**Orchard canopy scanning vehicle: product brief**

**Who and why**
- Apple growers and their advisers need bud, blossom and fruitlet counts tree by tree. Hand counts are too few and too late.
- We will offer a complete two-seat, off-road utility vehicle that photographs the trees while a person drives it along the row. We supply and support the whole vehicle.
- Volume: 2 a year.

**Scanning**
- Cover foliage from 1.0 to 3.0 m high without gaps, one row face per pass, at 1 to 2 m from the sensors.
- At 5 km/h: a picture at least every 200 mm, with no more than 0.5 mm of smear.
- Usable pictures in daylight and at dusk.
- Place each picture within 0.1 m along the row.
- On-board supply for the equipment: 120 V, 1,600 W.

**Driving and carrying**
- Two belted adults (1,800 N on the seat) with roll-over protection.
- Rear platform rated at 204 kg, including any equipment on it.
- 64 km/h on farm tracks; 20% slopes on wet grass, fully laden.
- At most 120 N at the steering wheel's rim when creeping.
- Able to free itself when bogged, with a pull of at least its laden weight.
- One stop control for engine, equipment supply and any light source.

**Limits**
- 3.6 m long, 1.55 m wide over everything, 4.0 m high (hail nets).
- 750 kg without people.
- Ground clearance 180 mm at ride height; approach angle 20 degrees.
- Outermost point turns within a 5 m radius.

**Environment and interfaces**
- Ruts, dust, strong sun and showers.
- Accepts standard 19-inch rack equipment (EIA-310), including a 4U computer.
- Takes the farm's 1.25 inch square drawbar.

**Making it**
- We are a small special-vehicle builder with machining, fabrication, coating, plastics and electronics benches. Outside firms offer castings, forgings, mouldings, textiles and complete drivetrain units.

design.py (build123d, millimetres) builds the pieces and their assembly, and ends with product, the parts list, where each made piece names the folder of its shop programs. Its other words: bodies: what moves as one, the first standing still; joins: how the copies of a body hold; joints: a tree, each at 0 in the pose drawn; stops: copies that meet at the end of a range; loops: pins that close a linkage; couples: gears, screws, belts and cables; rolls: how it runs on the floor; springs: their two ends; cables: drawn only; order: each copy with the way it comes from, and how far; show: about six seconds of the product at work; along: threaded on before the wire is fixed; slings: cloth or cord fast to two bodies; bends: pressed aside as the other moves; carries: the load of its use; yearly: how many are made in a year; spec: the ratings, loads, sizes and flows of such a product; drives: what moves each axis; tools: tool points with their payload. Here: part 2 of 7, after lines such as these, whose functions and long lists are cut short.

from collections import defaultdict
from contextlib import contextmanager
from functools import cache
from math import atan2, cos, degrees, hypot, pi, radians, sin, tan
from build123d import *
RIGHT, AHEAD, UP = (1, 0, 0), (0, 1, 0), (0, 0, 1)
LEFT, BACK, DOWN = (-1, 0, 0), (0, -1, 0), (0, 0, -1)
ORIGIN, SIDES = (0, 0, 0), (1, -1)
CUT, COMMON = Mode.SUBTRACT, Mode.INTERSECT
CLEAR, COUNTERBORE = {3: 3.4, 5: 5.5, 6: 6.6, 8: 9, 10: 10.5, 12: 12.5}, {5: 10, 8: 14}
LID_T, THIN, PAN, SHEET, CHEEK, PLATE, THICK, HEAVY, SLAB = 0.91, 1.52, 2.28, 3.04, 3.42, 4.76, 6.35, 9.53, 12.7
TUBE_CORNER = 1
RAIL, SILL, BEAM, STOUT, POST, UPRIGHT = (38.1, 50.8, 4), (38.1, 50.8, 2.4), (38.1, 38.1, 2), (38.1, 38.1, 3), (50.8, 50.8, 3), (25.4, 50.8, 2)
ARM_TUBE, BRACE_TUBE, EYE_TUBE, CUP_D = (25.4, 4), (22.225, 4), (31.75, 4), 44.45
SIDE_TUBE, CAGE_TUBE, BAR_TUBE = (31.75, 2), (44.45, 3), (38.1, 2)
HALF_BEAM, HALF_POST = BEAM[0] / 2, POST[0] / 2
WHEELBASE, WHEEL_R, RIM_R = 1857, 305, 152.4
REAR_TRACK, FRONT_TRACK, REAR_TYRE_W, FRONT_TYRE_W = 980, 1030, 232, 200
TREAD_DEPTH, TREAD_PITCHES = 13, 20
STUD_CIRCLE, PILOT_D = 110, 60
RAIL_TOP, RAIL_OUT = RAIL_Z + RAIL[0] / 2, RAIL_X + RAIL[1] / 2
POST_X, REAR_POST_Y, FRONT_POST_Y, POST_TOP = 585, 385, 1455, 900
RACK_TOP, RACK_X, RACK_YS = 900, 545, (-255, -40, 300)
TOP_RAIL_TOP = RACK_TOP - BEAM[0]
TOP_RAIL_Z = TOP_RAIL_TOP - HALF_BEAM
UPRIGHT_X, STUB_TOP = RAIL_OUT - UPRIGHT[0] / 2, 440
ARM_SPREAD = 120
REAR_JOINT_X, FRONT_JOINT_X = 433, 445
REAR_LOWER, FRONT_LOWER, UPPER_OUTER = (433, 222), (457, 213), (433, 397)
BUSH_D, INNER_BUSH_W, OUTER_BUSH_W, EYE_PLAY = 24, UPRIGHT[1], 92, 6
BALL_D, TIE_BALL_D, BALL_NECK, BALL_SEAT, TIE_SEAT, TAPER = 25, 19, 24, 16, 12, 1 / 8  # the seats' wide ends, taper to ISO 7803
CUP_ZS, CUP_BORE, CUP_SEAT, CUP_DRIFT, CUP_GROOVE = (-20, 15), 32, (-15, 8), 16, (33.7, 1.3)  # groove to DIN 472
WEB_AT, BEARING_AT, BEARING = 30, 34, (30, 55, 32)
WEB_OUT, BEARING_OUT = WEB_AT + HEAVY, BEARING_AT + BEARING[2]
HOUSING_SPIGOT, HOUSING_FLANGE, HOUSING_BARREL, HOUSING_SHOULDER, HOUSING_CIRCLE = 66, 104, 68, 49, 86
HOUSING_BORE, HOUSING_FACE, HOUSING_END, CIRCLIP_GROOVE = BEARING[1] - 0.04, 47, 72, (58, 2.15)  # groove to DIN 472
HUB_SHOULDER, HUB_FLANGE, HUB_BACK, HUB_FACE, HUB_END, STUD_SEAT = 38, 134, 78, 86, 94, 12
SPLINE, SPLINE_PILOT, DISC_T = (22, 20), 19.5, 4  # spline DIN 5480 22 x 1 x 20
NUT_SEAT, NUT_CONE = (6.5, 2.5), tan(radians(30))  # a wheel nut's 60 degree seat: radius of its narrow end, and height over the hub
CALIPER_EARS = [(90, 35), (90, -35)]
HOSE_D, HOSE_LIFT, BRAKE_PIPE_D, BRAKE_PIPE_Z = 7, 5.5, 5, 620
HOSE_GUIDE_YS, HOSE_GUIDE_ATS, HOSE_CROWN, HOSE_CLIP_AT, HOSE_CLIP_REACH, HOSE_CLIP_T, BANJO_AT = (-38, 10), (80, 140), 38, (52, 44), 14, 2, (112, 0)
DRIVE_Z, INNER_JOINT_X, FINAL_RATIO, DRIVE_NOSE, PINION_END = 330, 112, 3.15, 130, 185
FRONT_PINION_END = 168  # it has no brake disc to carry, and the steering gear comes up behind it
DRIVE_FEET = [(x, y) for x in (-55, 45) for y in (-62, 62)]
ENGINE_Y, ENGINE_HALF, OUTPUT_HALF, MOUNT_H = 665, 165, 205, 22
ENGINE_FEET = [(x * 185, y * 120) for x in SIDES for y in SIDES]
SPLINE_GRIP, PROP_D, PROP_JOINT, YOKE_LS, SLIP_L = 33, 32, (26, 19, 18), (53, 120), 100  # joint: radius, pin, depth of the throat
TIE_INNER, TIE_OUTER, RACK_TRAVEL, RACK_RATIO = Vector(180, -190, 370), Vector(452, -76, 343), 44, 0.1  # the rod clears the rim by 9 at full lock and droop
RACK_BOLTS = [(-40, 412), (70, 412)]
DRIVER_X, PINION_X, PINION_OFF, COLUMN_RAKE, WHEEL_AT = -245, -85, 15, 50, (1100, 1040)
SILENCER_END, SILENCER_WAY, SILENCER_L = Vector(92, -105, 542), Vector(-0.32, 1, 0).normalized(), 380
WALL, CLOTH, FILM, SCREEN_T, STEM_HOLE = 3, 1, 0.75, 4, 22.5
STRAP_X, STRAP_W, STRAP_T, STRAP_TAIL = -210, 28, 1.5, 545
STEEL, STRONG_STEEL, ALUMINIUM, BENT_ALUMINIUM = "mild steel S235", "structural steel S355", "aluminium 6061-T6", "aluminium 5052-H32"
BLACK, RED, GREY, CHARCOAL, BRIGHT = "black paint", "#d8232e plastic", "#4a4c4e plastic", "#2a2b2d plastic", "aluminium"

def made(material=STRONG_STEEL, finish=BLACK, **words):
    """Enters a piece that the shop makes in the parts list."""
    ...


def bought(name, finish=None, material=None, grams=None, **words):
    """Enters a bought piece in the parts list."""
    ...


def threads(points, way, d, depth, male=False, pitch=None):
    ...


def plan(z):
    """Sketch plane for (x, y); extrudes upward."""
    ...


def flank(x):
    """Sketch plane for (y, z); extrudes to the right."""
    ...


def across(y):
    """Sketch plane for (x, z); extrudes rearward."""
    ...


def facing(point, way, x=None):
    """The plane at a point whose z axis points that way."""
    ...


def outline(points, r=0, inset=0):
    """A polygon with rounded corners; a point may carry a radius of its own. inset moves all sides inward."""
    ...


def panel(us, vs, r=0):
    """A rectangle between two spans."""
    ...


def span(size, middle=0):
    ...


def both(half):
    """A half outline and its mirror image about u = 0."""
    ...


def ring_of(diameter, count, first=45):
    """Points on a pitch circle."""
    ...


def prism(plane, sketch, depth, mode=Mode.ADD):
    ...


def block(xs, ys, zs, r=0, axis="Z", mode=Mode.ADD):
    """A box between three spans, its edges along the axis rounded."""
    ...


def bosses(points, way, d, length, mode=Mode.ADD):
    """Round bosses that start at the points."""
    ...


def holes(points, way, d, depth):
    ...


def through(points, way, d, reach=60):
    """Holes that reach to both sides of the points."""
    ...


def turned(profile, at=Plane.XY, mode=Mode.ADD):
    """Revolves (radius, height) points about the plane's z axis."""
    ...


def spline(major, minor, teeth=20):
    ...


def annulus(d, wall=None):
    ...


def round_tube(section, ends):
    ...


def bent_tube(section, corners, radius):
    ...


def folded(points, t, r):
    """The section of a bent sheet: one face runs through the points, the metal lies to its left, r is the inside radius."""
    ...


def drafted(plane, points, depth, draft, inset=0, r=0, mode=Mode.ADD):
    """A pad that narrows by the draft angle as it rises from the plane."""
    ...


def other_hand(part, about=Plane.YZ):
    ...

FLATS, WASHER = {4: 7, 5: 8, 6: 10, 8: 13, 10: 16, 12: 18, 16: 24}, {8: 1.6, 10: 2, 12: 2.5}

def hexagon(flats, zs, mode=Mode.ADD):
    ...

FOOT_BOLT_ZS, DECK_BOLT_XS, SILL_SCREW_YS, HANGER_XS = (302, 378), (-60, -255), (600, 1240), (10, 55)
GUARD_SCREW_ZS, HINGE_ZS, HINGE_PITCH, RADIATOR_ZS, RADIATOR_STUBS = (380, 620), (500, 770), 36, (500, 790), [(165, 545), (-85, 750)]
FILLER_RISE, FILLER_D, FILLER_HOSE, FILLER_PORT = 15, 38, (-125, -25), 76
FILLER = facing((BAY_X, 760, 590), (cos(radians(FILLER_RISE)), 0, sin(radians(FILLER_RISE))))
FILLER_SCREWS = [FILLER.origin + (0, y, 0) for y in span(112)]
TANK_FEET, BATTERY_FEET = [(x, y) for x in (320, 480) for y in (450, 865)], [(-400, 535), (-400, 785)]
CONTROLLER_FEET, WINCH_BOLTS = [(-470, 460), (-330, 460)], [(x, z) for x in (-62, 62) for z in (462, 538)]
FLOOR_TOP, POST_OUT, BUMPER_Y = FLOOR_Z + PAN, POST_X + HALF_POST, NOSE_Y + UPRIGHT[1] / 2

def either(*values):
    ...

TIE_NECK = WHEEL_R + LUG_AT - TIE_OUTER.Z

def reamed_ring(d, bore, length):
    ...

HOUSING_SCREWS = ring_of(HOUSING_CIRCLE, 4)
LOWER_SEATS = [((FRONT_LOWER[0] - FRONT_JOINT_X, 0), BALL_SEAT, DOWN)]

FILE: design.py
ARM_SEATS = [((UPPER_OUTER[0] - FRONT_JOINT_X, 0), BALL_SEAT, UP), ((TIE_OUTER.X - FRONT_JOINT_X, TIE_OUTER.Y), TIE_SEAT, DOWN)]


def knuckle_lug(points, seats):
    with BuildPart() as lug:
        prism(plan(-SLAB / 2), outline(points), SLAB)
        for point, d, way in seats:
            turned([(0, -SLAB / 2), ((d - TAPER * SLAB) / 2, -SLAB / 2), (d / 2, SLAB / 2), (0, SLAB / 2)], facing(point, way), CUT)
    return lug.part


@made()
def make_lower_lug():
    """Its narrow nose clears the wishbone's welds at full droop and lock."""
    x = LOWER_SEATS[0][0][0]
    return knuckle_lug([(WEB_AT, -34), (WEB_AT, 34), (x - 17, 9, 15), (x - 17, -9, 15)], LOWER_SEATS)


@made()
def make_steering_arm():
    (x, _), (u, v) = (seat[0] for seat in ARM_SEATS)
    return knuckle_lug([(WEB_AT, -46), (WEB_AT, 36), (x - 20, 18, 14), (x - 20, -20, 30), (u - 14, v - 16, 12), (u + 15, v - 16, 12)], ARM_SEATS)


@made()
def make_opposite_steering_arm():
    return other_hand(make_steering_arm(), Plane.XZ)


BALL_JOINT = "booted press-in ball joint 32, ball 25, taper 1:8 x 16, M12"


def ball_stud(ball, neck, seat, d):
    """Its taper ends 1 short of the seat's, so that the nut draws it tight."""
    waist, end, tip = seat / 2 - 1, neck + SLAB - 1, neck + SLAB + WASHER[d] + 1.3 * d
    with BuildPart() as stud:
        Sphere(ball / 2)
        turned([(0, 0), (waist, 0), (waist, ball / 2 + 1), (seat / 2, neck - 3), (seat / 2, neck), ((seat - TAPER * (SLAB - 1)) / 2, end), (d / 2, end), (d / 2, tip), (0, tip)])
    return stud.part


def ball_socket(at, d):
    """The seat of a ball, open in a cone toward the plane's z axis."""
    with Locations(at):
        Sphere(d / 2 + 0.04, mode=CUT)
    turned([(0, 0), (0.3 * d, 0), (1.4 * d, 1.2 * d), (0, 1.2 * d)], at, CUT)


@bought(BALL_JOINT, "zinc steel", "steel", 80)
def make_ball_joint_housing():
    r, (floor, lip) = CUP_BORE / 2 + 0.02, CUP_SEAT
    with BuildPart() as housing:
        turned([(0, floor), (r - 1, floor), (r, floor + 1), (r, lip), (0, lip)])
        Sphere(BALL_D / 2 + 0.04, mode=CUT)
        holes([ORIGIN], UP, BALL_D - 3, lip)
    return housing.part


@bought(BALL_JOINT, "zinc steel", "steel", 115, threads=threads([(0, 0, BALL_NECK + SLAB - 1)], UP, 12, 19, True))
def make_ball_joint_stud():
    return ball_stud(BALL_D, BALL_NECK, BALL_SEAT, 12)


@made("steel C45", "zinc steel")
def make_bearing_housing():
    bore, (groove, wide) = HOUSING_BORE / 2, CIRCLIP_GROOVE
    with BuildPart() as housing:
        turned([(HOUSING_SHOULDER / 2, WEB_AT), (HOUSING_SPIGOT / 2 - 1, WEB_AT), (HOUSING_SPIGOT / 2, WEB_AT + 1), (HOUSING_SPIGOT / 2, WEB_OUT), (HOUSING_FLANGE / 2, WEB_OUT),
                (HOUSING_FLANGE / 2, HOUSING_FACE), (HOUSING_BARREL / 2, HOUSING_FACE), (HOUSING_BARREL / 2, HOUSING_END - 1), (HOUSING_BARREL / 2 - 1, HOUSING_END),
                (bore + 1, HOUSING_END), (bore, HOUSING_END - 1), (bore, BEARING_AT), (HOUSING_SHOULDER / 2, BEARING_AT)])
        holes([(0, 0, BEARING_OUT)], UP, groove, wide)
        through(HOUSING_SCREWS, UP, CLEAR[8])
    return housing.part


WHEEL_BEARING = "sealed double-row ball bearing DAC3055W, 30 x 55 x 32"


@bought(WHEEL_BEARING, "steel", "steel", 160)
def make_bearing_outer_ring():
    return reamed_ring(BEARING[1], 43.1, BEARING[2])


@bought(WHEEL_BEARING, "steel", "steel", 110)
def make_bearing_inner_ring():
    return reamed_ring(43, BEARING[0], BEARING[2])


def circlip(groove, width, t):
    with BuildPart() as clip:
        round_tube((groove - 0.05, width), (0, t))
        block((0, groove), span(round(groove / 5)), (0, t), mode=CUT)
    return clip.part


@bought("circlip DIN 472 55 x 2", "blackened steel", "spring steel", 9, flexible=True)
def make_circlip():
    return circlip(CIRCLIP_GROOVE[0], 4.5, 2)


@bought("circlip DIN 472 32 x 1.2", "blackened steel", "spring steel", 2, flexible=True)
def make_ball_joint_circlip():
    return circlip(CUP_GROOVE[0], 3, 1.2)


STUDS = ring_of(STUD_CIRCLE, 4)
HUB_JOURNAL, HUB_START = BEARING[0] + 0.015, BEARING_AT + 1


@made("alloy steel 42CrMo4", "zinc steel")
def make_hub():
    with BuildPart() as hub:
        turned([(0, HUB_START), (HUB_JOURNAL / 2 - 1, HUB_START), (HUB_JOURNAL / 2, HUB_START + 1), (HUB_JOURNAL / 2, BEARING_OUT), (HUB_SHOULDER / 2, BEARING_OUT),
                (HUB_SHOULDER / 2, HUB_BACK - 4), (HUB_SHOULDER / 2 + 4, HUB_BACK), (HUB_FLANGE / 2, HUB_BACK), (HUB_FLANGE / 2, HUB_FACE), (PILOT_D / 2, HUB_FACE),
                (PILOT_D / 2, HUB_END - 1), (PILOT_D / 2 - 1, HUB_END), (0, HUB_END)])
        prism(plan(0), outline(spline(*SPLINE)), HUB_END, CUT)
        holes(STUDS, UP, STUD_SEAT, HUB_END)
    return hub.part


@bought("knurled wheel stud M10 x 1.25 x 32", "zinc steel", "steel", 28, threads=threads([(0, 0, 8)], UP, 10, 24, True, 1.25))
def make_wheel_stud():
    with BuildPart() as stud:
        turned([(0, -4), (8.5, -4), (8.5, 0), (STUD_SEAT / 2 + 0.02, 0), (STUD_SEAT / 2 + 0.02, 7), (5, 8), (5, 32), (0, 32)])
    return stud.part


def nut_cone(height):
    return [(0, 0), (NUT_SEAT[0], 0), (NUT_SEAT[0] + NUT_CONE * height, height), (0, height)]


@bought("wheel nut M10 x 1.25 with 60 degree cone, 17 across flats", "zinc steel", "steel", 17, threads=threads([ORIGIN], UP, 10, 14, pitch=1.25))
def make_wheel_nut():
    with BuildPart() as nut:
        turned(nut_cone(6))
        hexagon(17, (6, 14))
        through([ORIGIN], UP, 10)
    return nut.part


@bought("brake disc 200 x 4, hat type, 4/110", "stainless steel", "steel", 950)
def make_front_disc():
    with BuildPart() as disc:
        turned([(PILOT_D / 2 + 0.1, HUB_FACE), (68, HUB_FACE), (68, 64), (100, 64), (100, 64 + DISC_T), (72, 64 + DISC_T), (72, HUB_FACE + DISC_T), (PILOT_D / 2 + 0.1, HUB_FACE + DISC_T)])
        holes(STUDS, UP, CLEAR[10], HUB_END)
    return disc.part


@bought("floating hydraulic brake caliper with pads and banjo, piston 32", "dark grey paint", "aluminium", 850, threads=threads([(*p, WEB_OUT) for p in CALIPER_EARS], UP, 8, 14))
def make_front_caliper():
    with BuildPart() as caliper:
        prism(plan(WEB_OUT), outline([(78, -46), (102, -46), (116, -24), (116, 24), (102, 46), (78, 46)], 6), 42)
        holes([(0, 0, 63.7)], UP, 204, DISC_T + 0.6)
        holes([(*p, WEB_OUT) for p in CALIPER_EARS], UP, 8, 14)
        bosses([(*BANJO_AT, WEB_OUT)], DOWN, 12, HEAVY + 2 * HOSE_LIFT)
    return caliper.part


def hose_guide(tube):
    """A band round a tube on z, with an eye for the hose toward y."""
    eye = (0, tube / 2 + HOSE_LIFT, -5)
    with BuildPart() as guide:
        round_tube((tube + 3, 1.5), span(8))
        block(span(8), (tube / 2, eye[1]), span(10))
        bosses([eye], UP, 2 * HOSE_LIFT - 1, 10)
        through([eye], UP, HOSE_D)
    return guide.part


@bought("cable tie with an eye for a hose of 7, round a tube of 25", "black plastic", "PA6", 4)
def make_arm_hose_guide():
    return hose_guide(ARM_TUBE[0])


@bought("cable tie with an eye for a hose of 7, round a tube of 32", "black plastic", "PA6", 4)
def make_frame_hose_guide():
    return hose_guide(SIDE_TUBE[0])


@bought("cable tie with a cross clip for a pipe of 5", "black plastic", "PA6", 4)
def make_brake_pipe_tie():
    (w, h, wall), eye = UPRIGHT, (-5, -UPRIGHT[1] / 2 - HOSE_LIFT, 0)
    with BuildPart() as tie:
        for grow, mode in ((2, Mode.ADD), (0, CUT)):
            block(span(w + 2 * grow), span(h + 2 * grow), span(8), wall + TUBE_CORNER + grow, mode=mode)
        bosses([eye], RIGHT, BRAKE_PIPE_D + 4, 10)
        through([eye], RIGHT, BRAKE_PIPE_D)
    return tie.part


@bought("rubber-lined P-clip DIN 3016 for 7, band 12", "zinc steel", "steel", 6)
def make_hose_clip():
    eye = (HOSE_CLIP_REACH, -6, HOSE_LIFT)
    with BuildPart() as clip:
        block((-6, HOSE_CLIP_REACH), span(12), (0, HOSE_CLIP_T))
        bosses([eye], AHEAD, 2 * HOSE_LIFT - 1, 12)
        through([eye], AHEAD, HOSE_D)
        through([ORIGIN], UP, CLEAR[5])
    return clip.part


def rim(tyre_width, face):
    """A pressed steel wheel about z; face is where it bears on the hub. The raised nut seats spring a little."""
    half, seat, well = tyre_width / 2 - 24, RIM_R, RIM_R - 17
    with BuildPart() as wheel:
        barrel = [(seat + 12, half + 6), (seat + 12, half), (seat, half), (seat, half - 24), (well, half - 40)]
        inside = [(well - 3, half - 39), (seat - 3, half - 23), (seat - 3, half + 3), (seat + 9, half + 3), (seat + 9, half + 6)]
        turned([*inside, *barrel, *[(r, -z) for r, z in reversed(inside + barrel)]])
        turned([(PILOT_D / 2 + 0.1, face), (76, face), (100, face + 18), (well - 1, face + 6), (well - 1, face + 10), (99, face + 22), (75, face + 4), (PILOT_D / 2 + 0.1, face + 4)])
        for x, y in STUDS:
            turned([(0, 0), (16, 0), (16, 4), (13, 6.5), (0, 6.5)], Plane((x, y, face)))
            turned([(0, 0), (12, 0), (10, 1.5), (NUT_SEAT[0], 1.5), *[(r, NUT_SEAT[1] + z) for r, z in nut_cone(5)[1:]]], Plane((x, y, face)), CUT)
        through(ring_of(228, 8, 0), UP, 22)
    return wheel.part


def tyre(width):
    half, bead, base, pitch = width / 2, width / 2 - 24, WHEEL_R - TREAD_DEPTH, 180 / TREAD_PITCHES

    def casing(wall, foot):
        side = [(RIM_R, foot), (RIM_R + 13, foot), (205, half - wall, 40), (base - 44, half - 6 - wall), (base - 22 - wall, half - 24), (base - 7 - wall, 0.46 * half), (base - wall, 0.17 * half)]
        return [*side, *[(r, -z, *rest) for r, z, *rest in reversed(side)]]

    with BuildPart() as hook:
        prism(flank(base - 12), outline([(v, u * half) for u, v in ((-0.14, -26), (0.2, -34), (0.43, -14), (0.43, 36), (0.24, 42), (0.2, 4), (-0.14, 2))]), 30)
        bosses([(0, 0, -half)], UP, 2 * WHEEL_R, width, COMMON)
        prism(across(60), outline([(WHEEL_R + 2, 0.14 * half), (WHEEL_R + 2, 0.5 * half), (WHEEL_R - 9, 0.5 * half)]), 120, CUT)
    with BuildPart() as bar:
        prism(flank(base - 70), outline([(v, u * half) for u, v in ((0.5, -21), (0.68, -21), (0.76, -12), (1.2, -12), (1.2, 17), (0.7, 17), (0.62, 10), (0.5, 10))]), 90)
        prism(across(30), outline([(base - 58, half - 14), (base - 54, half - 1), (WHEEL_R - 46, half - 1), (WHEEL_R - 24, half - 19), (WHEEL_R - 8, 0.48 * half), (base - 18, 0.48 * half)]), 60, COMMON)
    right = [hook.part, bar.part, Rot(0, 0, pitch) * bar.part]
    left = [lug.mirror(Plane.XY) for lug in right]
    with BuildPart() as rubber:
        turned(casing(0, bead))
        add([Rot(0, 0, pitch * k) * lug for k in range(2 * TREAD_PITCHES) for lug in (left if k % 2 else right)])
        turned(casing(9, bead - 14), mode=CUT)
    return rubber.part


REAR_WHEEL, FRONT_WHEEL = "steel wheel 12 x 7.5, 4/110, with tyre 24 x 10-12", "steel wheel 12 x 6, 4/110, with tyre 24 x 8-12"


@bought(REAR_WHEEL, BLACK, "steel", 3900)
def make_rear_rim():
    return rim(REAR_TYRE_W, REAR_JOINT_X + HUB_FACE - REAR_TRACK / 2)


@bought(REAR_WHEEL, "black rubber", "rubber", 8600)
def make_rear_tyre():
    return tyre(REAR_TYRE_W)


@bought(FRONT_WHEEL, BLACK, "steel", 3400)
def make_front_rim():
    return rim(FRONT_TYRE_W, FRONT_JOINT_X + HUB_FACE + DISC_T - FRONT_TRACK / 2)


@bought(FRONT_WHEEL, "black rubber", "rubber", 7000)
def make_front_tyre():
    return tyre(FRONT_TYRE_W)


# ---------------------------------------------------------------- driveline


def splined_end(point, way, length):
    prism(facing(point, way), outline(spline(SPLINE[0] - 0.1, SPLINE[1] - 0.1)), length)


HALF_SHAFT, CV_BALL, CV_CAGE, CV_STUB, CV_CLIP = "hardened half shaft with a plunging and a fixed CV joint", 46, 55, (48, 88), 80


@bought(HALF_SHAFT, "#8d877c paint", "steel", 800)
def make_inner_cv_cup():
    with BuildPart() as cup:
        turned([(0, -CV_STUB[0]), (17, -CV_STUB[0]), (17, -44), (34, -40), *[(r, z + dz) for z in (-28, -14) for r, dz in ((34, 0), (33, 1), (33, 4), (34, 5))], (34, 4), (36, 4), (36, 12), (31, 14), (CV_CAGE / 2 + 0.05, 10), (CV_CAGE / 2 + 0.05, -36), (0, -36)])
        splined_end((0, 0, -CV_STUB[0]), DOWN, CV_STUB[1] - CV_STUB[0])
        bosses([(0, 0, -CV_CLIP)], DOWN, SPLINE[1] + 0.8, 2)
    return cup.part


@bought(HALF_SHAFT, "steel", "steel", 90)
def make_cv_cage():
    with BuildPart() as cage:
        Sphere(CV_CAGE / 2)
        Sphere(CV_BALL / 2 + 0.05, mode=CUT)
        block(span(60), span(60), span(16), mode=COMMON)
    return cage.part


def half_shaft(joint_x):
    length = hypot(joint_x - INNER_JOINT_X, DRIVE_Z - WHEEL_R)
    boot = [(11, 30), (25, 42), (18, 47), (24, 53), (16, 59), (20, 65), (14, 71), (14, 78), (11, 78)]
    with BuildPart() as shaft:
        turned([(0, 0), (11, 0), *boot, *[(r, length - z) for r, z in reversed(boot)], (11, length), (0, length)])
        with Locations(ORIGIN, (0, 0, length)):
            Sphere(CV_BALL / 2)
    return shaft.part


@bought(HALF_SHAFT, "blackened steel", "steel", 1300)
def make_rear_half_shaft():
    return half_shaft(REAR_JOINT_X)


@bought(HALF_SHAFT, "blackened steel", "steel", 1330)
def make_front_half_shaft():
    return half_shaft(FRONT_JOINT_X)


@bought(HALF_SHAFT, "blackened steel", "steel", 620, threads=threads([(0, 0, HUB_END - 3)], UP, 16, 29, True, 1.5))
def make_outer_cv_bell():
    with BuildPart() as bell:
        turned([(0, -8), (33, -8), (33, 16), (20, 28), (20, BEARING_AT), (8, BEARING_AT), (8, HUB_END + 26), (0, HUB_END + 26)])
        splined_end((0, 0, BEARING_AT), UP, HUB_END - BEARING_AT - 3)
        Sphere(CV_CAGE / 2 + 0.05, mode=CUT)
    return bell.part


FINAL_DRIVE = "rear final drive: spiral bevel gearbox 3.15 to 1 with lip seals and breather"
FRONT_DRIVE = "front final drive: spiral bevel gearbox 3.15 to 1 with limited-slip differential, cable-worked dog clutch, lip seals and breather"
DRIVE_FOOT, OUTPUT_FACE, CROWN_R = RAIL_TOP - DRIVE_Z, INNER_JOINT_X - CV_STUB[0], 56
REAR_CALIPER_BOLTS = [(-28, DRIVE_NOSE - 10, 100), (28, DRIVE_NOSE - 10, 100)]


def crown_wheel(play):
    """The crown wheel as its pitch cone, on its hub."""
    return [(0, -OUTPUT_FACE), (18 + play, -OUTPUT_FACE), (18 + play, -32 - play), (CROWN_R + play, -32 - play), (CROWN_R + play, -CROWN_R / FINAL_RATIO), (44, -44 / FINAL_RATIO), (24 + play, -20),
            (24 + play, 32 + play), (18 + play, 32 + play), (18 + play, OUTPUT_FACE), (0, OUTPUT_FACE)]


def bevel_pinion(play):
    return [(0, 44), (44 / FINAL_RATIO - 0.2, 44), (CROWN_R / FINAL_RATIO - 0.2 + play, CROWN_R), (CROWN_R / FINAL_RATIO - 0.2 + play, 76 + play), (14 + play, 76 + play), (14 + play, 110 - play),
            (18 + play, 110 - play), (18 + play, DRIVE_NOSE + 2), (0, DRIVE_NOSE + 2)]


def drive_case(caliper_lug):
    with BuildPart() as case:
        turned([(0, -60), (40, -60), (46, -52), (78, -44), (84, -22), (92, -22), (92, -6), (84, -6), (78, 22), (46, 36), (40, 60), (0, 60)], facing(ORIGIN, RIGHT))
        bosses([(-28, *p) for p in ring_of(178, 8, 22)], RIGHT, 18, 30)
        for y, z in ring_of(2, 6, 30):
            prism(Plane(ORIGIN, RIGHT, (0, y, z)).offset(-3), outline([(0, 30), (56, 30), (56, 42), (20, 82), (0, 82)]), 6)
        turned([(0, 0), (46, 0), (46, 85), (32, 110), (32, DRIVE_NOSE), (0, DRIVE_NOSE)], facing(ORIGIN, AHEAD))
        prism(across(80), outline([(-88, DRIVE_FOOT), (62, DRIVE_FOOT), (62, DRIVE_FOOT + 24), (30, DRIVE_FOOT + 30), (20, 10), (-48, 10), (-70, DRIVE_FOOT + 26), (-88, DRIVE_FOOT + 14)]), 172)
        bosses([(22, -70, -14)], BACK, 46, 38)
        bosses([(8, -20, 70)], UP, 22, 50)
        if caliper_lug:
            block((-40, 40), (DRIVE_NOSE - 28, DRIVE_NOSE - 10), (0, 112), 10, "Y")
            holes(REAR_CALIPER_BOLTS, BACK, 8, 14)
        block(span(300), span(300), (-150, DRIVE_FOOT), mode=CUT)
        turned(crown_wheel(0.05), facing(ORIGIN, RIGHT), CUT)
        turned(bevel_pinion(0.05), facing(ORIGIN, AHEAD), CUT)
        holes([(-30, 0, 0)], RIGHT, 2 * CROWN_R + 4, 52)
        holes([(*p, DRIVE_FOOT) for p in DRIVE_FEET], UP, 8, 22)
    return case.part


FOOT_THREADS = threads([(*p, DRIVE_FOOT) for p in DRIVE_FEET], UP, 8, 22)


@bought(FINAL_DRIVE, "#cfd0c8 paint", "aluminium", 4200, threads=FOOT_THREADS + threads(REAR_CALIPER_BOLTS, BACK, 8, 14))
def make_final_drive_case():
    return drive_case(True)


@bought(FRONT_DRIVE, "#cfd0c8 paint", "aluminium", 4200, threads=FOOT_THREADS)
def make_front_drive_case():
    return drive_case(False)


@bought(FRONT_DRIVE, "steel", "steel", 2100)
def make_front_differential():  # both outputs are drawn as one and turn together
    return make_crown_wheel_hub()


@bought(FRONT_DRIVE, "steel", "steel", 750)
def make_front_pinion():
    return drive_pinion(FRONT_PINION_END)


@bought(FINAL_DRIVE, "steel", "steel", 2100)
def make_crown_wheel_hub():
    with BuildPart() as hub:
        turned(crown_wheel(0), facing(ORIGIN, RIGHT))
        through([ORIGIN], RIGHT, SPLINE[0] + 2, INNER_JOINT_X - CV_CLIP + 0.1)
        prism(facing((-OUTPUT_FACE, 0, 0), RIGHT), outline(spline(*SPLINE)), 2 * OUTPUT_FACE, CUT)
    return hub.part


def drive_pinion(end):
    with BuildPart() as pinion:
        turned(bevel_pinion(0), facing(ORIGIN, AHEAD))
        splined_end((0, DRIVE_NOSE, 0), AHEAD, end - DRIVE_NOSE)
    return pinion.part


@bought(FINAL_DRIVE, "steel", "steel", 750)
def make_drive_pinion():
    return drive_pinion(PINION_END)


@bought("brake disc 170 x 4 on a splined hub", "stainless steel", "steel", 800)
def make_rear_disc():
    with BuildPart() as disc:
        bosses([(0, DRIVE_NOSE + 2, 0)], AHEAD, 44, PINION_END - SPLINE_GRIP - DRIVE_NOSE - 2)
        bosses([(0, DRIVE_NOSE + 8, 0)], AHEAD, 170, DISC_T)
        prism(facing(ORIGIN, AHEAD), outline(spline(*SPLINE)), PINION_END, CUT)
    return disc.part


@bought("hydraulic brake caliper with pads and parking lever", "dark grey paint", "aluminium", 950)
def make_rear_caliper():
    y = REAR_CALIPER_BOLTS[0][1]
    with BuildPart() as caliper:
        block((-40, 40), (y, y + 9), (56, 112), 10, "Y")
        block((-15, 15), (y, y + 40), (56, 104), 6, "Y")
        block((-34, 34), (y, y + 40), (56, 82), 6, "Y")
        holes([(0, DRIVE_NOSE + 7.7, 0)], AHEAD, 174, DISC_T + 0.6)
        through(REAR_CALIPER_BOLTS, AHEAD, CLEAR[8])
    return caliper.part


ENGINE = "petrol motor 475 cc, 21 kW, liquid-cooled, with injection, starter, automatic clutch and five-speed gearbox"
ENGINE_FOOT = RAIL_TOP + HEAVY + MOUNT_H - DRIVE_Z
EXHAUST_PORT, PIPE_SOCKET, PORT_GASKET_T = Vector(-120, -87, 250), 10, 3
EXHAUST_STUDS = [EXHAUST_PORT + (0, 0, z) for z in either(30)]


@bought(ENGINE, "#8f9192 paint", "aluminium", 49000, threads=threads(EXHAUST_STUDS, AHEAD, 6, 16))
def make_engine():
    with BuildPart() as engine:
        prism(across(125), outline([(-150, -48), (150, -48), (165, 90), (110, 175), (-120, 175), (-165, 90)], 36), 250)
        for s, d in ((1, 200), (-1, 170)):
            turned([(0, 0), (d / 2, 0), (d / 2, 152, 0), (d / 2 - 14, ENGINE_HALF), (0, ENGINE_HALF)], facing((-25, 0, 62), (0, s, 0)))
            bosses([ORIGIN], (0, s, 0), 70, ENGINE_HALF)
        block((-130, 10), (-70, 70), (170, 290), 26)
        block((-122, 2), (-62, 62), (290, 335), 30)
        block(span(52, EXHAUST_PORT.X), (EXHAUST_PORT.Y, -30), span(84, EXHAUST_PORT.Z), 20, "Y")
        bosses([(10, 0, 255)], RIGHT, 56, 60)
        block((60, 190), (-110, 110), (195, 290), 24)
        bosses([(-60, 62, 322)], AHEAD, 10, 14)  # coolant bleed screw
        bosses([(105, -120, 165)], AHEAD, 66, 130)
        for x, y in ENGINE_FEET:
            block((0.7 * x, 1.12 * x), span(44, y), (ENGINE_FOOT, ENGINE_FOOT + 10), 12)
        through([(*p, ENGINE_FOOT) for p in ENGINE_FEET], UP, CLEAR[8], 12)
        through([ORIGIN], AHEAD, 28.1, ENGINE_HALF)
        holes([EXHAUST_PORT], AHEAD, 32, PIPE_SOCKET + PORT_GASKET_T)
        holes([EXHAUST_PORT], AHEAD, 26, 25)
        holes(EXHAUST_STUDS, AHEAD, 6, 16)
    return engine.part


@bought(ENGINE, "steel", "steel", 1800)
def make_engine_output():
    with BuildPart() as shaft:
        for s in SIDES:
            bosses([ORIGIN], (0, s, 0), 28, OUTPUT_HALF - SPLINE_GRIP)
            splined_end((0, s * ENGINE_HALF, 0), (0, s, 0), OUTPUT_HALF - ENGINE_HALF)
    return shaft.part


def bobbin(d, height, thread):  # rubber between two steel plates, drawn as one stiff solid
    with BuildPart() as mount:
        turned([(0, 0), (d / 2, 0), (d / 2, 2), (0.44 * d, height / 2), (d / 2, height - 2), (d / 2, height), (0, height)])
        bosses([ORIGIN], DOWN, thread, 10)
        holes([(0, 0, height)], DOWN, thread, 12)
    return mount.part


@bought("bonded engine mount 40 x 22, M8 male and female", "black paint", "steel", 90, threads=threads([ORIGIN], DOWN, 8, 10, True) + threads([(0, 0, MOUNT_H)], DOWN, 8, 12))
def make_engine_mount():
    return bobbin(40, MOUNT_H, 8)


# Where the yokes of the two propeller shafts begin
REAR_PROP = (PINION_END - SPLINE_GRIP, ENGINE_Y - OUTPUT_HALF + SPLINE_GRIP)
FRONT_PROP = (ENGINE_Y + OUTPUT_HALF - SPLINE_GRIP, WHEELBASE - DRIVE_NOSE - 2)
# Joints and slip take up the engine's rocking on its mounts; drawn straight, each shaft turns as one body
PROP_SHAFT = "propeller shaft with two universal joints 19 x 48 and a sprung slip spline, 10 each way"


def fork(r, pin, throat):
    """The two ears of a universal joint's yoke, on the x axis; its bridge lies below them."""
    half = pin / 2 + 4
    prism(flank(-r), outline(both([(half, -throat - 12), (half, half, half - 1)])), 2 * r)
    turned([(0, -throat - 12), (0.6 * r, -throat - 12), (r, -throat), (r, half), (0, half)], mode=COMMON)
    block(span(2 * r - 16), span(2 * r), (-throat, half), mode=CUT)
    through([ORIGIN], RIGHT, pin + 0.08)


def joint_cross(r, pin, _):
    with BuildPart() as cross:
        block(span(pin + 2), span(pin + 2), span(pin + 2))
        for way in (RIGHT, AHEAD):
            bosses([Vector(way) * (2 - r)], way, pin, 2 * r - 4)
            bosses([Vector(way) * (8.05 - r), Vector(way) * (r - 10.05)], way, pin + 2, 2)
    return cross.part

@bought(PROP_SHAFT, "steel", "steel", 150)
def make_propeller_cross():
    return joint_cross(*PROP_JOINT)


def splined_yoke(length, depth):
    with BuildPart() as yoke:
        fork(*PROP_JOINT)
        round_tube((PROP_D, None), (-length, -PROP_JOINT[2]))
        prism(plan(-length), outline(spline(*SPLINE)), depth, CUT)
    return yoke.part


@bought(PROP_SHAFT, BLACK, "steel", 210)
def make_splined_yoke():
    return splined_yoke(YOKE_LS[0], YOKE_LS[0] - PROP_JOINT[2])


@bought(PROP_SHAFT, BLACK, "steel", 560)
def make_long_yoke():  # reaches under the steering rack
    return splined_yoke(YOKE_LS[1], FRONT_PINION_END - DRIVE_NOSE)


@bought(PROP_SHAFT, BLACK, "steel", 400)
def make_slip_yoke():
    return splined_yoke(SLIP_L, 70)


def propeller_tube(length):
    """From the middle of one joint into the slip yoke of the other, which lies so far off."""
    end = SLIP_L + 10 - length
    with BuildPart() as tube:
        fork(*PROP_JOINT)
        round_tube((PROP_D, None), (end, -PROP_JOINT[2]))
        splined_end((0, 0, end), DOWN, 60)
    return tube.part


def plain_tube(section, length):
    with BuildPart() as tube:
        round_tube(section, (0, length))
    return tube.part


@bought(PROP_SHAFT, BLACK, "steel", 500)
def make_rear_propeller_tube():
    return propeller_tube(REAR_PROP[1] - REAR_PROP[0] - 2 * YOKE_LS[0])


@bought(PROP_SHAFT, BLACK, "steel", 1350)
def make_front_propeller_tube():
    return propeller_tube(FRONT_PROP[1] - FRONT_PROP[0] - sum(YOKE_LS))


# ---------------------------------------------------------------- steering

STEERING_GEAR = "rack and pinion steering gear, 36 mm a turn, with tie rods and two clamped gaiters"
PINION_R, RACK_HALF, RACK_PLATE_Y = degrees(RACK_RATIO), 112, -ARM_SPREAD - UPRIGHT[1] / 2 - CHEEK - HEAVY
RACK_AT = Vector(0, WHEELBASE + TIE_INNER.Y, TIE_INNER.Z)
# Column and pinion are parallel, so the two joints of the telescoping shaft between them cancel each other's ripple
COLUMN_WAY = Vector(0, -cos(radians(COLUMN_RAKE)), sin(radians(COLUMN_RAKE)))
COLUMN_D, COLUMN_FLATS, COLUMN_END, COLUMN_GRIP = 19.05, 14, 360, 28  # shaft ends 3/4 inch DD
MILLED_FLATS = COLUMN_FLATS - 0.1  # the plated column slides into wheel and yoke
STEERING_JOINT, PINCH_L, PINCH_AT, PINCH_W, PINION_L = (21, 13, 17), 54, (0, 11.5, -41), 26, 100
PINION = facing(RACK_AT + (PINION_X, 0, 0) + COLUMN_WAY.cross(Vector(RIGHT)) * PINION_OFF, COLUMN_WAY)
COLUMN, LOWER_JOINT = facing((DRIVER_X, *WHEEL_AT), COLUMN_WAY).offset(-COLUMN_END), facing(PINION.offset(PINION_L).origin, COLUMN_WAY)
SLIP_SHAFT, SLIP_ENDS = COLUMN.origin - LOWER_JOINT.origin, (90, 150)  # where its two halves overlap
TIE_ROD = facing(TIE_INNER, TIE_OUTER - TIE_INNER, UP)
GAITER, GAITER_R, GAITER_WALL, GAITER_CUFF, GAITER_FOLD = facing(TIE_INNER, RIGHT, TIE_ROD.z_dir), 24, 1.5, 10, 9  # ten folds, each giving 6 either way


@bought(STEERING_GEAR, BRIGHT, "aluminium", 1100)
def make_rack_housing():
    pad, foot = RACK_PLATE_Y - TIE_INNER.Y, PINION.offset(-22).origin - RACK_AT
    with BuildPart() as housing:
        bosses([(-RACK_HALF, 0, 0)], RIGHT, 38, 2 * RACK_HALF)
        bosses([foot], COLUMN_WAY, 32, PINION_L - PINCH_L + 20)
        for x, z in RACK_BOLTS:
            prism(flank(x - 15), outline([(0, -8), (pad, -8), (pad, z - RACK_AT.Z + 15), (pad - 10, z - RACK_AT.Z + 15), (pad - 10, 18), (0, 18)]), 30)
        through([(x, pad, z - RACK_AT.Z) for x, z in RACK_BOLTS], AHEAD, CLEAR[8], 12)
        through([ORIGIN], RIGHT, 22.1, 2 * RACK_HALF)
        holes([foot], COLUMN_WAY, COLUMN_D + 0.1, PINION_L)
    return housing.part


@bought(STEERING_GEAR, "steel", "steel", 1050)
def make_rack_bar():
    stop = RACK_HALF + RACK_TRAVEL
    with BuildPart() as bar:
        for s in SIDES:
            turned([(0, 0), (11, 0), (11, stop), (14, stop), (14, stop + 5), (5, stop + 9), (5, TIE_INNER.X), (0, TIE_INNER.X)], facing(ORIGIN, (s, 0, 0)))
            with Locations((s * TIE_INNER.X, 0, 0)):
                Sphere(TIE_BALL_D / 2)
        prism(facing(ORIGIN, PINION.y_dir).offset(PINION_OFF - PINION_R - 0.1), panel(span(2 * RACK_TRAVEL + 22, PINION_X), span(30)), 10, CUT)
    return bar.part


def double_d(play=0, flats=COLUMN_FLATS):
    with BuildSketch() as section:
        Circle((COLUMN_D + play) / 2)
        Rectangle(flats + play, 2 * COLUMN_D, mode=COMMON)
    return section.sketch


def pinch_notch(z, side):
    """The pinch screw lies in it, so that the yoke can't slide off."""
    block(span(COLUMN_D), (side * (PINCH_AT[1] - CLEAR[8] / 2), side * COLUMN_D), span(CLEAR[8], z), mode=CUT)


@bought(STEERING_GEAR, "steel", "steel", 200)
def make_steering_pinion():
    r, shoulder = COLUMN_D / 2, PINION_L - PINCH_L
    with BuildPart() as pinion:
        turned([(0, -20), (r, -20), (r, -12), (PINION_R, -12), (PINION_R, 12), (r, 12), (r, shoulder), (0, shoulder)])
        prism(plan(shoulder), double_d(), COLUMN_GRIP)
        pinch_notch(PINION_L + PINCH_AT[2], 1)
    return pinion.part


@bought(STEERING_GEAR, "zinc steel", "steel", 420)
def make_tie_rod():
    length = (TIE_OUTER - TIE_INNER).length
    with BuildPart() as rod:
        turned([(0, -3), (13, -3), (13, 16), (7, 22), (7, length - 50), (9, length - 50), (9, length - 8), (0, length - 8)])
        bosses([(-13, 0, length)], RIGHT, 28, 19)
        ball_socket(facing(ORIGIN, DOWN), TIE_BALL_D)
        ball_socket(facing((0, 0, length), RIGHT), TIE_BALL_D)
    return rod.part


@bought(STEERING_GEAR, "black rubber", "rubber CR", 45)
def make_rack_gaiter():  # shuts in the teeth and the inner ball joint; its two band clips are drawn as one with it
    mouth, rod = RACK_HALF - TIE_INNER.X, facing(ORIGIN, GAITER.to_local_coords(TIE_OUTER))
    folds = [(GAITER_R - dip, mouth + GAITER_FOLD * (k + part)) for k in range(6) for dip, part in ((0, 0.5), (6, 1))]
    taper = [(GAITER_R - 3 - k - dip, 17 + GAITER_FOLD * (k + part)) for k in range(4) for dip, part in ((0, 0.5), (6, 1))]
    cuff = taper[-1][1] + 3
    with BuildPart() as gaiter:
        for wall, mode in ((0, Mode.ADD), (GAITER_WALL, CUT)):
            turned([(0, mouth - GAITER_CUFF), *[(r - wall, z) for r, z in ((20.5, mouth - GAITER_CUFF), (20.5, mouth + 1), *folds)], (0, folds[-1][1])], mode=mode)
            Sphere(GAITER_R - wall, mode=mode)
            turned([(0, 14), *[(r - wall, z) for r, z in ((16, 14), (16, 17), *taper, (8.5, cuff), (8.5, cuff + GAITER_CUFF))], (0, cuff + GAITER_CUFF)], rod, mode)
        round_tube((42.6, 1), span(6, mouth - GAITER_CUFF / 2))
        prism(rod.offset(cuff + 2), annulus(18.6, 1), 6)
    return gaiter.part


@bought(STEERING_GEAR, "zinc steel", "steel", 55, threads=threads([(0, 0, TIE_NECK + SLAB - 1)], UP, 10, 16, True))
def make_tie_rod_stud():
    return ball_stud(TIE_BALL_D, TIE_NECK, TIE_SEAT, 10)


STAY_END = COLUMN.offset((TOP_RAIL_Z - COLUMN.origin.Z) / COLUMN_WAY.Z).origin
COLUMN_STAY, STAY_BOLT_XS = facing((DRIVER_X, FRONT_POST_Y - HALF_BEAM - HEAVY, TOP_RAIL_Z), BACK), span(72, DRIVER_X)
COLUMN_BUSH, JACKET_TUBE = (2, 20), (31.75, 5)  # the bush's flange and its length in the jacket
JACKET_ZS = (PINCH_L + COLUMN_BUSH[0] + 0.2, COLUMN_END - COLUMN_BUSH[0] - 0.2)
STEERING_SHAFT = "telescoping steering shaft with two universal joints and pinch yokes 3/4 inch DD, collapses 60"


@made()
def make_column_stay():
    end = COLUMN_STAY.to_local_coords(STAY_END)
    with BuildPart() as stay:
        round_tube(ARM_TUBE, (0, round(end.Z)))
        through([end], COLUMN_STAY.to_local_coords(COLUMN_STAY.origin + COLUMN_WAY), JACKET_TUBE[0])
    return stay.part


@made()
def make_column_foot():
    with BuildPart() as foot:
        block(span(104), span(38), (-HEAVY, 0), 8)
        through([(x - DRIVER_X, 0) for x in STAY_BOLT_XS], UP, CLEAR[10])
    return foot.part


@made()
def make_column_jacket():
    with BuildPart() as jacket:
        round_tube(JACKET_TUBE, JACKET_ZS)
        for z, way in zip(JACKET_ZS, (UP, DOWN)):
            holes([(0, 0, z)], way, BUSH_D, COLUMN_BUSH[1] + 2)
    return jacket.part


@made(STRONG_STEEL, "zinc steel")
def make_steering_column():
    with BuildPart() as column:
        round_tube((COLUMN_D, None), (PINCH_L, COLUMN_END))
        for z in (PINCH_L - COLUMN_GRIP, COLUMN_END):
            prism(plan(z), double_d(flats=MILLED_FLATS), COLUMN_GRIP)
        pinch_notch(-PINCH_AT[2], -1)
        holes([(0, 0, COLUMN_END + COLUMN_GRIP)], DOWN, 8, 20)
    return column.part


@bought(STEERING_SHAFT, "zinc steel", "steel", 170, threads=threads([Vector(PINCH_AT) - (1, 0, 0)], LEFT, 8, PINCH_W / 2 - 1))
def make_pinch_yoke():
    with BuildPart() as yoke:
        fork(*STEERING_JOINT)
        round_tube((29, None), (-PINCH_L, -STEERING_JOINT[2] - 5))
        block(span(PINCH_W), (0, 21), (-PINCH_L, PINCH_AT[2] + 10), 4, "X")
        prism(plan(-PINCH_L), double_d(0.06), COLUMN_GRIP + 1, CUT)
        block(span(2), (0, 21), (-PINCH_L, COLUMN_GRIP - PINCH_L), mode=CUT)
        holes([PINCH_AT], LEFT, 8, PINCH_W)
        holes([PINCH_AT], RIGHT, CLEAR[8], PINCH_W)
        holes([Vector(PINCH_AT) + (PINCH_W / 2, 0, 0)], RIGHT, COUNTERBORE[8], 5)
    return yoke.part


@bought(STEERING_SHAFT, "steel", "steel", 60)
def make_steering_cross():
    return joint_cross(*STEERING_JOINT)


@bought(STEERING_SHAFT, "zinc steel", "steel", 330)
def make_steering_slip_shaft():
    with BuildPart() as shaft:
        fork(*STEERING_JOINT)
        prism(plan(-SLIP_ENDS[1]), double_d(), SLIP_ENDS[1] - STEERING_JOINT[2])
    return shaft.part


@bought(STEERING_SHAFT, "zinc steel", "steel", 620)
def make_steering_slip_tube():
    end = SLIP_ENDS[0] - round(SLIP_SHAFT.length)
    with BuildPart() as tube:
        fork(*STEERING_JOINT)
        round_tube((25, None), (end, -STEERING_JOINT[2] - 5))
        prism(plan(end), double_d(0.08), 150, CUT)
    return tube.part


@bought("flanged sintered bush for a 3/4 inch shaft, 24 x 20", "bronze", "sintered bronze", 30)
def make_column_bush():
    (flange, length), bore, r = COLUMN_BUSH, COLUMN_D / 2 + 0.05, BUSH_D / 2 + 0.02
    with BuildPart() as bush:
        turned([(bore, -length), (r - 0.5, -length), (r, 0.5 - length), (r, 0), (15, 0), (15, flange), (bore, flange)])
    return bush.part


@bought("steering wheel 340 with a steel hub, 3/4 inch DD", "black plastic", "PP", 1200)
def make_steering_wheel():
    with BuildPart() as wheel:
        turned([(r, z, 9) for r, z in ((144, 25), (170, 25), (170, 57), (144, 57))])
        turned([(0, 0), (26, 0), (46, 30), (46, 50), (0, 56)])
        for x, y in ring_of(2, 3, 90):
            prism(Plane((0, 0, 36), (x, y, 0), UP), outline(both([(24, 20), (13, 150)])), 10)
        prism(plan(0), double_d(0.04), 2 * COLUMN_GRIP, CUT)
        holes([(0, 0, COLUMN_GRIP + 1)], UP, 34, COLUMN_GRIP)
    return wheel.part


# ---------------------------------------------------------------- exhaust, cooling, fuel and the vehicle's electrics

SILENCER = facing(SILENCER_END, SILENCER_WAY, UP)
RUBBER_HANGER, HANGER_PITCH, HANGER_PIN = Vector(126, 60, 690), 46, 9.525  # the rubber hangs well clear of the hot shell
SILENCER_HANGERS, SILENCER_MOUNT_H, BELLOWS_L = [Vector(x, RACK_YS[1], TOP_RAIL_TOP) for x in HANGER_XS], 20, 110
PIPE_START, PIPE_END = EXHAUST_PORT + (0, ENGINE_Y + PIPE_SOCKET, DRIVE_Z), SILENCER_END + SILENCER_WAY * (SILENCER_L - 20)
EXHAUST_PATH, EXHAUST_BEND = [PIPE_START, PIPE_START + (0, -95, 0), PIPE_END + SILENCER_WAY * (BELLOWS_L + 55), PIPE_END + SILENCER_WAY * BELLOWS_L], 100


@bought("silencer with spark arrester, heat shield and hanger, inlet 32", "#b3a590 paint", "stainless steel 304", 4300)
def make_silencer():
    hangers = [SILENCER.to_local_coords(p - (0, 0, SILENCER_MOUNT_H)) for p in SILENCER_HANGERS]
    top, middle = hangers[0].X, (hangers[0] + hangers[1]) / 2
    with BuildPart() as silencer:
        turned([(0, -26), (24, -26), (52, -12), (62, 0), (66, 0), (66, 8), (63, 8), (63, SILENCER_L - 60), (22, SILENCER_L - 25), (22, SILENCER_L), (0, SILENCER_L)])
        bosses([(x, y, 0) for x, y in ring_of(100, 3, 0)], DOWN, 13, 19)
        for x, y in ring_of(2, 6, 30):
            prism(Plane(ORIGIN, (x, y, 0), (y, -x, 0)).offset(-2), outline([(26, 0), (26, -28), (54, -15), (63, 0)]), 4)
        prism(plan(-10), annulus(250, 1.5) & panel((0, 130), span(124)), 160)
        bosses([(4, 0, -14)], (-0.6, 0, -1), 32, 48)
        holes([(4, 0, -14)], (-0.6, 0, -1), 27, 50)
        block((55, top), span(80, middle.Y), span(4, middle.Z + 26))
        block((top - 4, top), span(80, middle.Y), (middle.Z - 20, middle.Z + 28))
        elbow = RUBBER_HANGER + (0, 22, -HANGER_PITCH / 2)
        rod = (Vector(SILENCER_END.X - 60, elbow.Y, SILENCER_END.Z) - elbow).normalized()
        for start, way, d, length in ((elbow - rod * 8, rod, 12, 120), (elbow, BACK, HANGER_PIN, 36)):
            bosses([SILENCER.to_local_coords(start)], SILENCER.to_local_coords(SILENCER_END + way), d, length)
        through(hangers, RIGHT, CLEAR[5], 6)
        holes([(0, 0, SILENCER_L - 20)], UP, SIDE_TUBE[0] + 0.2, 20)
    return silencer.part


@made("stainless steel 304", "stainless steel")
def make_exhaust_pipe():
    with BuildPart() as pipe:
        bent_tube(SIDE_TUBE, EXHAUST_PATH, EXHAUST_BEND)
    return pipe.part


@bought("exhaust flex bellows 32 x 110 with weld ends", "stainless steel", "stainless steel 304", 170)
def make_exhaust_bellows():  # lets the engine rock without the silencer
    r, folds = SIDE_TUBE[0] / 2, range(28, BELLOWS_L - 14, 8)
    with BuildPart() as bellows:
        turned([(r - SIDE_TUBE[1], 0), (r, 0), *[(r + out, z + dz) for z in folds for out, dz in ((0, 0), (6, 1), (6, 4), (0, 5))], (r, BELLOWS_L), (r - SIDE_TUBE[1], BELLOWS_L)])
    return bellows.part


@bought("bonded silicone mount 20 x 20, M5 male and female", "black paint", "steel", 18, threads=threads([ORIGIN], DOWN, 5, 10, True) + threads([(0, 0, SILENCER_MOUNT_H)], DOWN, 5, 12))
def make_silencer_mount():
    return bobbin(20, SILENCER_MOUNT_H, 5)


@made("stainless steel 304", "stainless steel")
def make_exhaust_flange():
    with BuildPart() as flange:
        block(span(48), (-PLATE, 0), span(80), 20, "Y")
        through([ORIGIN], AHEAD, SIDE_TUBE[0] + 0.25)
        through([p - EXHAUST_PORT for p in EXHAUST_STUDS], AHEAD, CLEAR[6])
    return flange.part


@made()
def make_hanger_pin():
    with BuildPart() as pin:
        round_tube((HANGER_PIN, None), (-13.4, ARM_SPREAD - UPRIGHT[1] / 2 - RUBBER_HANGER.Y))
    return pin.part


@bought("silicone exhaust hanger 80 x 30 x 20", "black rubber", "silicone", 50)
def make_exhaust_hanger():
    with BuildPart() as hanger:
        block(span(30), span(20), span(80), 14, "Y")
        block(span(12), span(20), span(16), 5, "Y", CUT)
        through([(0, 0, z) for z in span(HANGER_PITCH)], AHEAD, 9)
    return hanger.part


@bought("copper exhaust gasket ring 32 x 26 x 4", "copper", "copper", 5)
def make_exhaust_gasket():  # crushed to 3
    return plain_tube((31.9, 2.95), PORT_GASKET_T)


@bought("exhaust band clip 44 with its screw", "stainless steel", "stainless steel 304", 50)
def make_exhaust_clip():
    with BuildPart() as clip:
        round_tube((47, 1.5), (-20, -2))
        bosses([(-16, 27, -11)], RIGHT, 9, 32)
    return clip.part


RADIATOR = "radiator 360 x 250 with fan 12 V 60 W, filler neck and pressure cap 1.1 bar, filled"
RADIATOR_NECK, BOTTLE_TOP = Vector(50, -24, 790), Vector(154, -66, 755)  # the neck is the highest point of the circuit
BOTTLE_SCREWS, BOTTLE_EAR = [BOTTLE_TOP + (x, 30, -162) for x in either(18)], 3


@bought(RADIATOR, "black paint", "aluminium", 4500, threads=threads(BOTTLE_SCREWS, AHEAD, 5, 14))
def make_radiator():
    low, high = RADIATOR_ZS
    with BuildPart() as radiator:
        block(span(380), (-36, 0), (low + 20, high - 20), 8)
        for x in either(UPRIGHT_X):
            block(span(24, x), (-4, 0), (low - 12, high + 12), 6, "Y")
        turned([(0, 36), (116, 36), (112, 66), (104, 66), (104, 44), (42, 44), (42, 88), (0, 88)], facing((0, 0, (low + high) / 2), BACK))
        bosses([(x, -36, z) for x, z in RADIATOR_STUBS], BACK, 22, 20)
        turned([(0, -22), (11, -22), (11, 10), (21, 10), (21, 20), (14, 24), (0, 24)], Plane(RADIATOR_NECK))
        bosses([RADIATOR_NECK], RIGHT, 8, 24)
        holes(BOTTLE_SCREWS, AHEAD, 5, 14)
        through([(x, 0, z) for x in either(UPRIGHT_X) for z in RADIATOR_ZS], AHEAD, CLEAR[5], 5)
    return radiator.part


@bought("coolant expansion bottle 0.5 l with cap, half full", "white plastic", "PP", 350)
def make_expansion_bottle():
    with BuildPart() as bottle:
        block(span(64, BOTTLE_TOP.X), span(60, BOTTLE_TOP.Y), (BOTTLE_TOP.Z - 150, BOTTLE_TOP.Z), 10)
        bosses([BOTTLE_TOP], UP, 34, 16)
        block(span(56, BOTTLE_TOP.X), (BOTTLE_SCREWS[0].Y - BOTTLE_EAR, BOTTLE_SCREWS[0].Y), span(44, BOTTLE_TOP.Z - 150), 6, "Y")
        through(BOTTLE_SCREWS, AHEAD, CLEAR[5], 5)
    return bottle.part


@bought("fuel tank 15 l with pump and roll-over valve, filled", "black plastic", "HDPE", 14000)
def make_fuel_tank():
    with BuildPart() as tank:
        block((285, 515), (475, 840), (0, 215))
        fillet(tank.edges().filter_by(lambda e: e.center().Z > 1), 30)
        block((300, 500), (TANK_FEET[0][1] - 15, TANK_FEET[1][1] + 15), (0, 6), 12)
        inlet = FILLER.offset(FILLER_HOSE[0] - 50).origin - (0, 0, FLOOR_TOP)
        bosses([inlet + (0, 0, 32)], DOWN, 70, 70)
        bosses([inlet], FILLER.z_dir, FILLER_D, 80)
        holes([inlet], FILLER.z_dir, FILLER_D - 6, 80)
        bosses([(380, 580, 215)], UP, 110, 12)
        through(TANK_FEET, UP, CLEAR[6], 8)
    return tank.part


@bought("fuel filler hose 38 x 100 with two band clips", "black rubber", "rubber NBR", 130)
def make_filler_hose():
    with BuildPart() as hose:
        round_tube((FILLER_D + 9, 4.7), FILLER_HOSE)
        for z in (FILLER_HOSE[0] + 14, FILLER_HOSE[1] - 14):
            round_tube((FILLER_D + 12, 2), span(10, z))
    return hose.part


FILLER_NECK, FILLER_MOUTH = "fuel filler neck 38 with spill cup and vented cap", 34
FILLER_THREAD = threads([(0, 0, FILLER_MOUTH)], DOWN, 44, 14, pitch=3)


@bought(FILLER_NECK, "black plastic", "PA6", 160, threads=FILLER_THREAD)
def make_filler_neck():  # its cup reaches through a port in the right door, so that a spill runs outside
    wall = Plane(FILLER.location.inverse() * facing(FILLER.origin, RIGHT).location)
    with BuildPart() as neck:
        round_tube((FILLER_PORT + 2, None), (-20, 90))
        prism(wall, panel(span(200), span(200)), FILLER_REACH, COMMON)
        prism(wall, panel(span(132), span(86), 30), WALL)
        turned([(25, 14), (FILLER_PORT / 2 - 1, 14), (FILLER_PORT / 2 - 1, 90), (0, 90), (0, FILLER_MOUTH), (25, FILLER_MOUTH)], mode=CUT)
        round_tube((FILLER_D, None), (FILLER_HOSE[1] - 30, 10))
        through([ORIGIN], UP, FILLER_D - 6)
        holes([(0, 0, FILLER_MOUTH)], DOWN, 44, 16)
        through([FILLER.to_local_coords(p) for p in FILLER_SCREWS], wall.z_dir, CLEAR[5], 6)
    return neck.part


@bought(FILLER_NECK, "black plastic", "PA6", 60, threads=[{**FILLER_THREAD[0], "male": True}])
def make_filler_cap():
    with BuildPart() as cap:
        round_tube((44, None), (FILLER_MOUTH - 14, FILLER_MOUTH))
        round_tube((56, None), (FILLER_MOUTH, FILLER_MOUTH + 12))
        block(span(50), span(10), (FILLER_MOUTH + 12, FILLER_MOUTH + 30), 4)
    return cap.part


BATTERY, BATTERY_AT = (90, 175, 155), (Vector(BATTERY_FEET[0]) + Vector(BATTERY_FEET[1])) / 2
BATTERY_POLES, FUSE_H = [(32, y, BATTERY[2]) for y in span(140)], 28


@bought("sealed lead battery 12 V 18 Ah", "black plastic", "PP", 5600)
def make_battery():
    with BuildPart() as battery:
        block(span(BATTERY[0]), span(BATTERY[1]), (0, BATTERY[2]), 5)
        bosses(BATTERY_POLES, UP, 14, 10)
    return battery.part


@bought("battery terminal clamp with covered fuses, 200 A and 30 A", "red plastic", "PA6", 140)
def make_battery_fuse():
    with BuildPart() as fuse:
        block(span(24, BATTERY_POLES[0][0]), (-82, -20), (BATTERY[2], BATTERY[2] + FUSE_H), 4)
        holes(BATTERY_POLES[:1], UP, 14, 10)
    return fuse.part


@made()
def make_battery_frame():
    with BuildPart() as frame:
        block(span(BATTERY[0] + 26), span(BATTERY[1] + 26), (0, PLATE), 8)
        block(span(BATTERY[0] + 0.4), span(BATTERY[1] + 0.4), (0, PLATE), 4, mode=CUT)
    return frame.part


@made("steel DC01")
def make_battery_strap():
    foot, side = (BATTERY_FEET[1][1] - BATTERY_FEET[0][1]) / 2, BATTERY[1] / 2 + 14
    with BuildPart() as strap:
        prism(flank(-15), folded([(-foot - 12, 0), (-side, 0), (-side, BATTERY[2]), (side, BATTERY[2]), (side, 0), (foot + 12, 0)], THIN, THIN), 30)
        through([(0, y) for y in either(foot)], UP, CLEAR[6])
    return strap.part


@bought("engine and shift controller 12 V with fuse box", "black plastic", "PA6", 650)
def make_engine_controller():
    (x0, y), (x1, _) = CONTROLLER_FEET
    with BuildPart() as unit:
        block((x0 + 14, x1 - 14), span(90, y), (0, 42), 8)
        block((x0 - 12, x1 + 12), span(30, y), (0, 6), 8)
        through(CONTROLLER_FEET, UP, CLEAR[6])
    return unit.part


WINCH_Y, WINCH_Z, HOOK_THROAT = BUMPER_Y + THICK, (WINCH_BOLTS[0][1] + WINCH_BOLTS[1][1]) / 2, -92
DRUM_Y, DRUM_D, WINCH_ROPE_D, CLEVIS_Y, CLEVIS_PIN = 55, 64, 5, 21, 7


@bought("winch 12 V, 1100 kg, with contactor, remote switch and fairlead", "dark grey paint", "steel", 7500, threads=threads([(x, 0, z) for x, z in WINCH_BOLTS], AHEAD, 8, 18))
def make_winch():
    z = WINCH_Z
    with BuildPart() as winch:
        for x, d, length in ((-160, 84, 90), (-70, DRUM_D, 140), (70, 92, 65)):
            bosses([(x, DRUM_Y, z)], RIGHT, d, length)
        for x in either(62):
            block(span(26, x), (0, 112), span(108, z), 8, "X")
        block(span(170), (110, 124), span(62, z), 18, "Y")
        block(span(90), (110, 124), span(18, z), 8, "Y", CUT)
        holes([(x, 0, z) for x, z in WINCH_BOLTS], AHEAD, 8, 18)
    return winch.part


@bought("clevis winch hook 1100 kg with rope stopper", "zinc steel", "steel", 250)
def make_winch_hook():
    with BuildPart() as hook:
        bosses([ORIGIN], AHEAD, 48, 12)
        prism(flank(-5), outline([(10, 6), (40, 6, 8), (40, -105, 12), (8, -105, 7), (8, -70), (17, -70), (17, HOOK_THROAT), (30, HOOK_THROAT), (30, -6), (10, -6)]), 10)
        block(span(22), span(26, CLEVIS_Y + 2), span(22), 5, "X")
        block(span(8), span(18, CLEVIS_Y), span(22), mode=CUT)
        bosses([(-4, CLEVIS_Y, 0)], RIGHT, CLEVIS_PIN, 8)
        holes([ORIGIN], AHEAD, WINCH_ROPE_D, 12)
    return hook.part


@bought("synthetic winch rope 5 x 15 m with a spliced eye, 22 kN", "#8a8c8e plastic", "fabric", 250)
def make_winch_rope():  # its turns on the drum are drawn as a plain ring
    eye = FAIRLEAD.origin.Y + FAIRLEAD_T + CLEVIS_Y - WINCH_Y - DRUM_Y
    with BuildPart() as rope:
        bosses([ORIGIN], AHEAD, WINCH_ROPE_D, eye)
        for y, d, layers, width in ((0, DRUM_D, 3, 90), (eye, CLEVIS_PIN, 1, 6)):
            bosses([(-width / 2, y, 0)], RIGHT, d + 2 * layers * WINCH_ROPE_D, width)
            through([(0, y, 0)], RIGHT, d)
    return rope.part


@bought("winch hook band 25", "#d9b83a plastic", "fabric", 12)
def make_hook_band():
    with BuildPart() as band:
        block(span(13), (18, 28), (HOOK_THROAT - 16, HOOK_THROAT + STRAP_T))
        block(span(25), span(2 * STRAP_T, 23), (HOOK_THROAT - 200, HOOK_THROAT - 14))
        block(span(10), (18, 28), (HOOK_THROAT - 13, HOOK_THROAT), mode=CUT)
    return band.part


# ---------------------------------------------------------------- body panels; a form is the outer face, or with wall the tool under it


def mound(points, height, draft, r, wall, *crowns):
    """A drafted pad on z = 0 with all edges rounded. Each crown is a plane and an outline that the pad is cut back to."""
    with BuildPart() as pad:
        drafted(plan(-r), points, height, draft, r / cos(radians(draft)) - r * tan(radians(draft)))
        for plane, crown in crowns:
            prism(plane.offset(-3000), outline(crown, inset=r), 6000, COMMON)
        offset(amount=r - wall)
    return pad.part


def skin(form, trim, z=-1, wall=WALL):
    add(form(0))
    prism(plan(z), trim, 400, COMMON)
    add(form(wall), mode=CUT)


FORM_BASE = 600
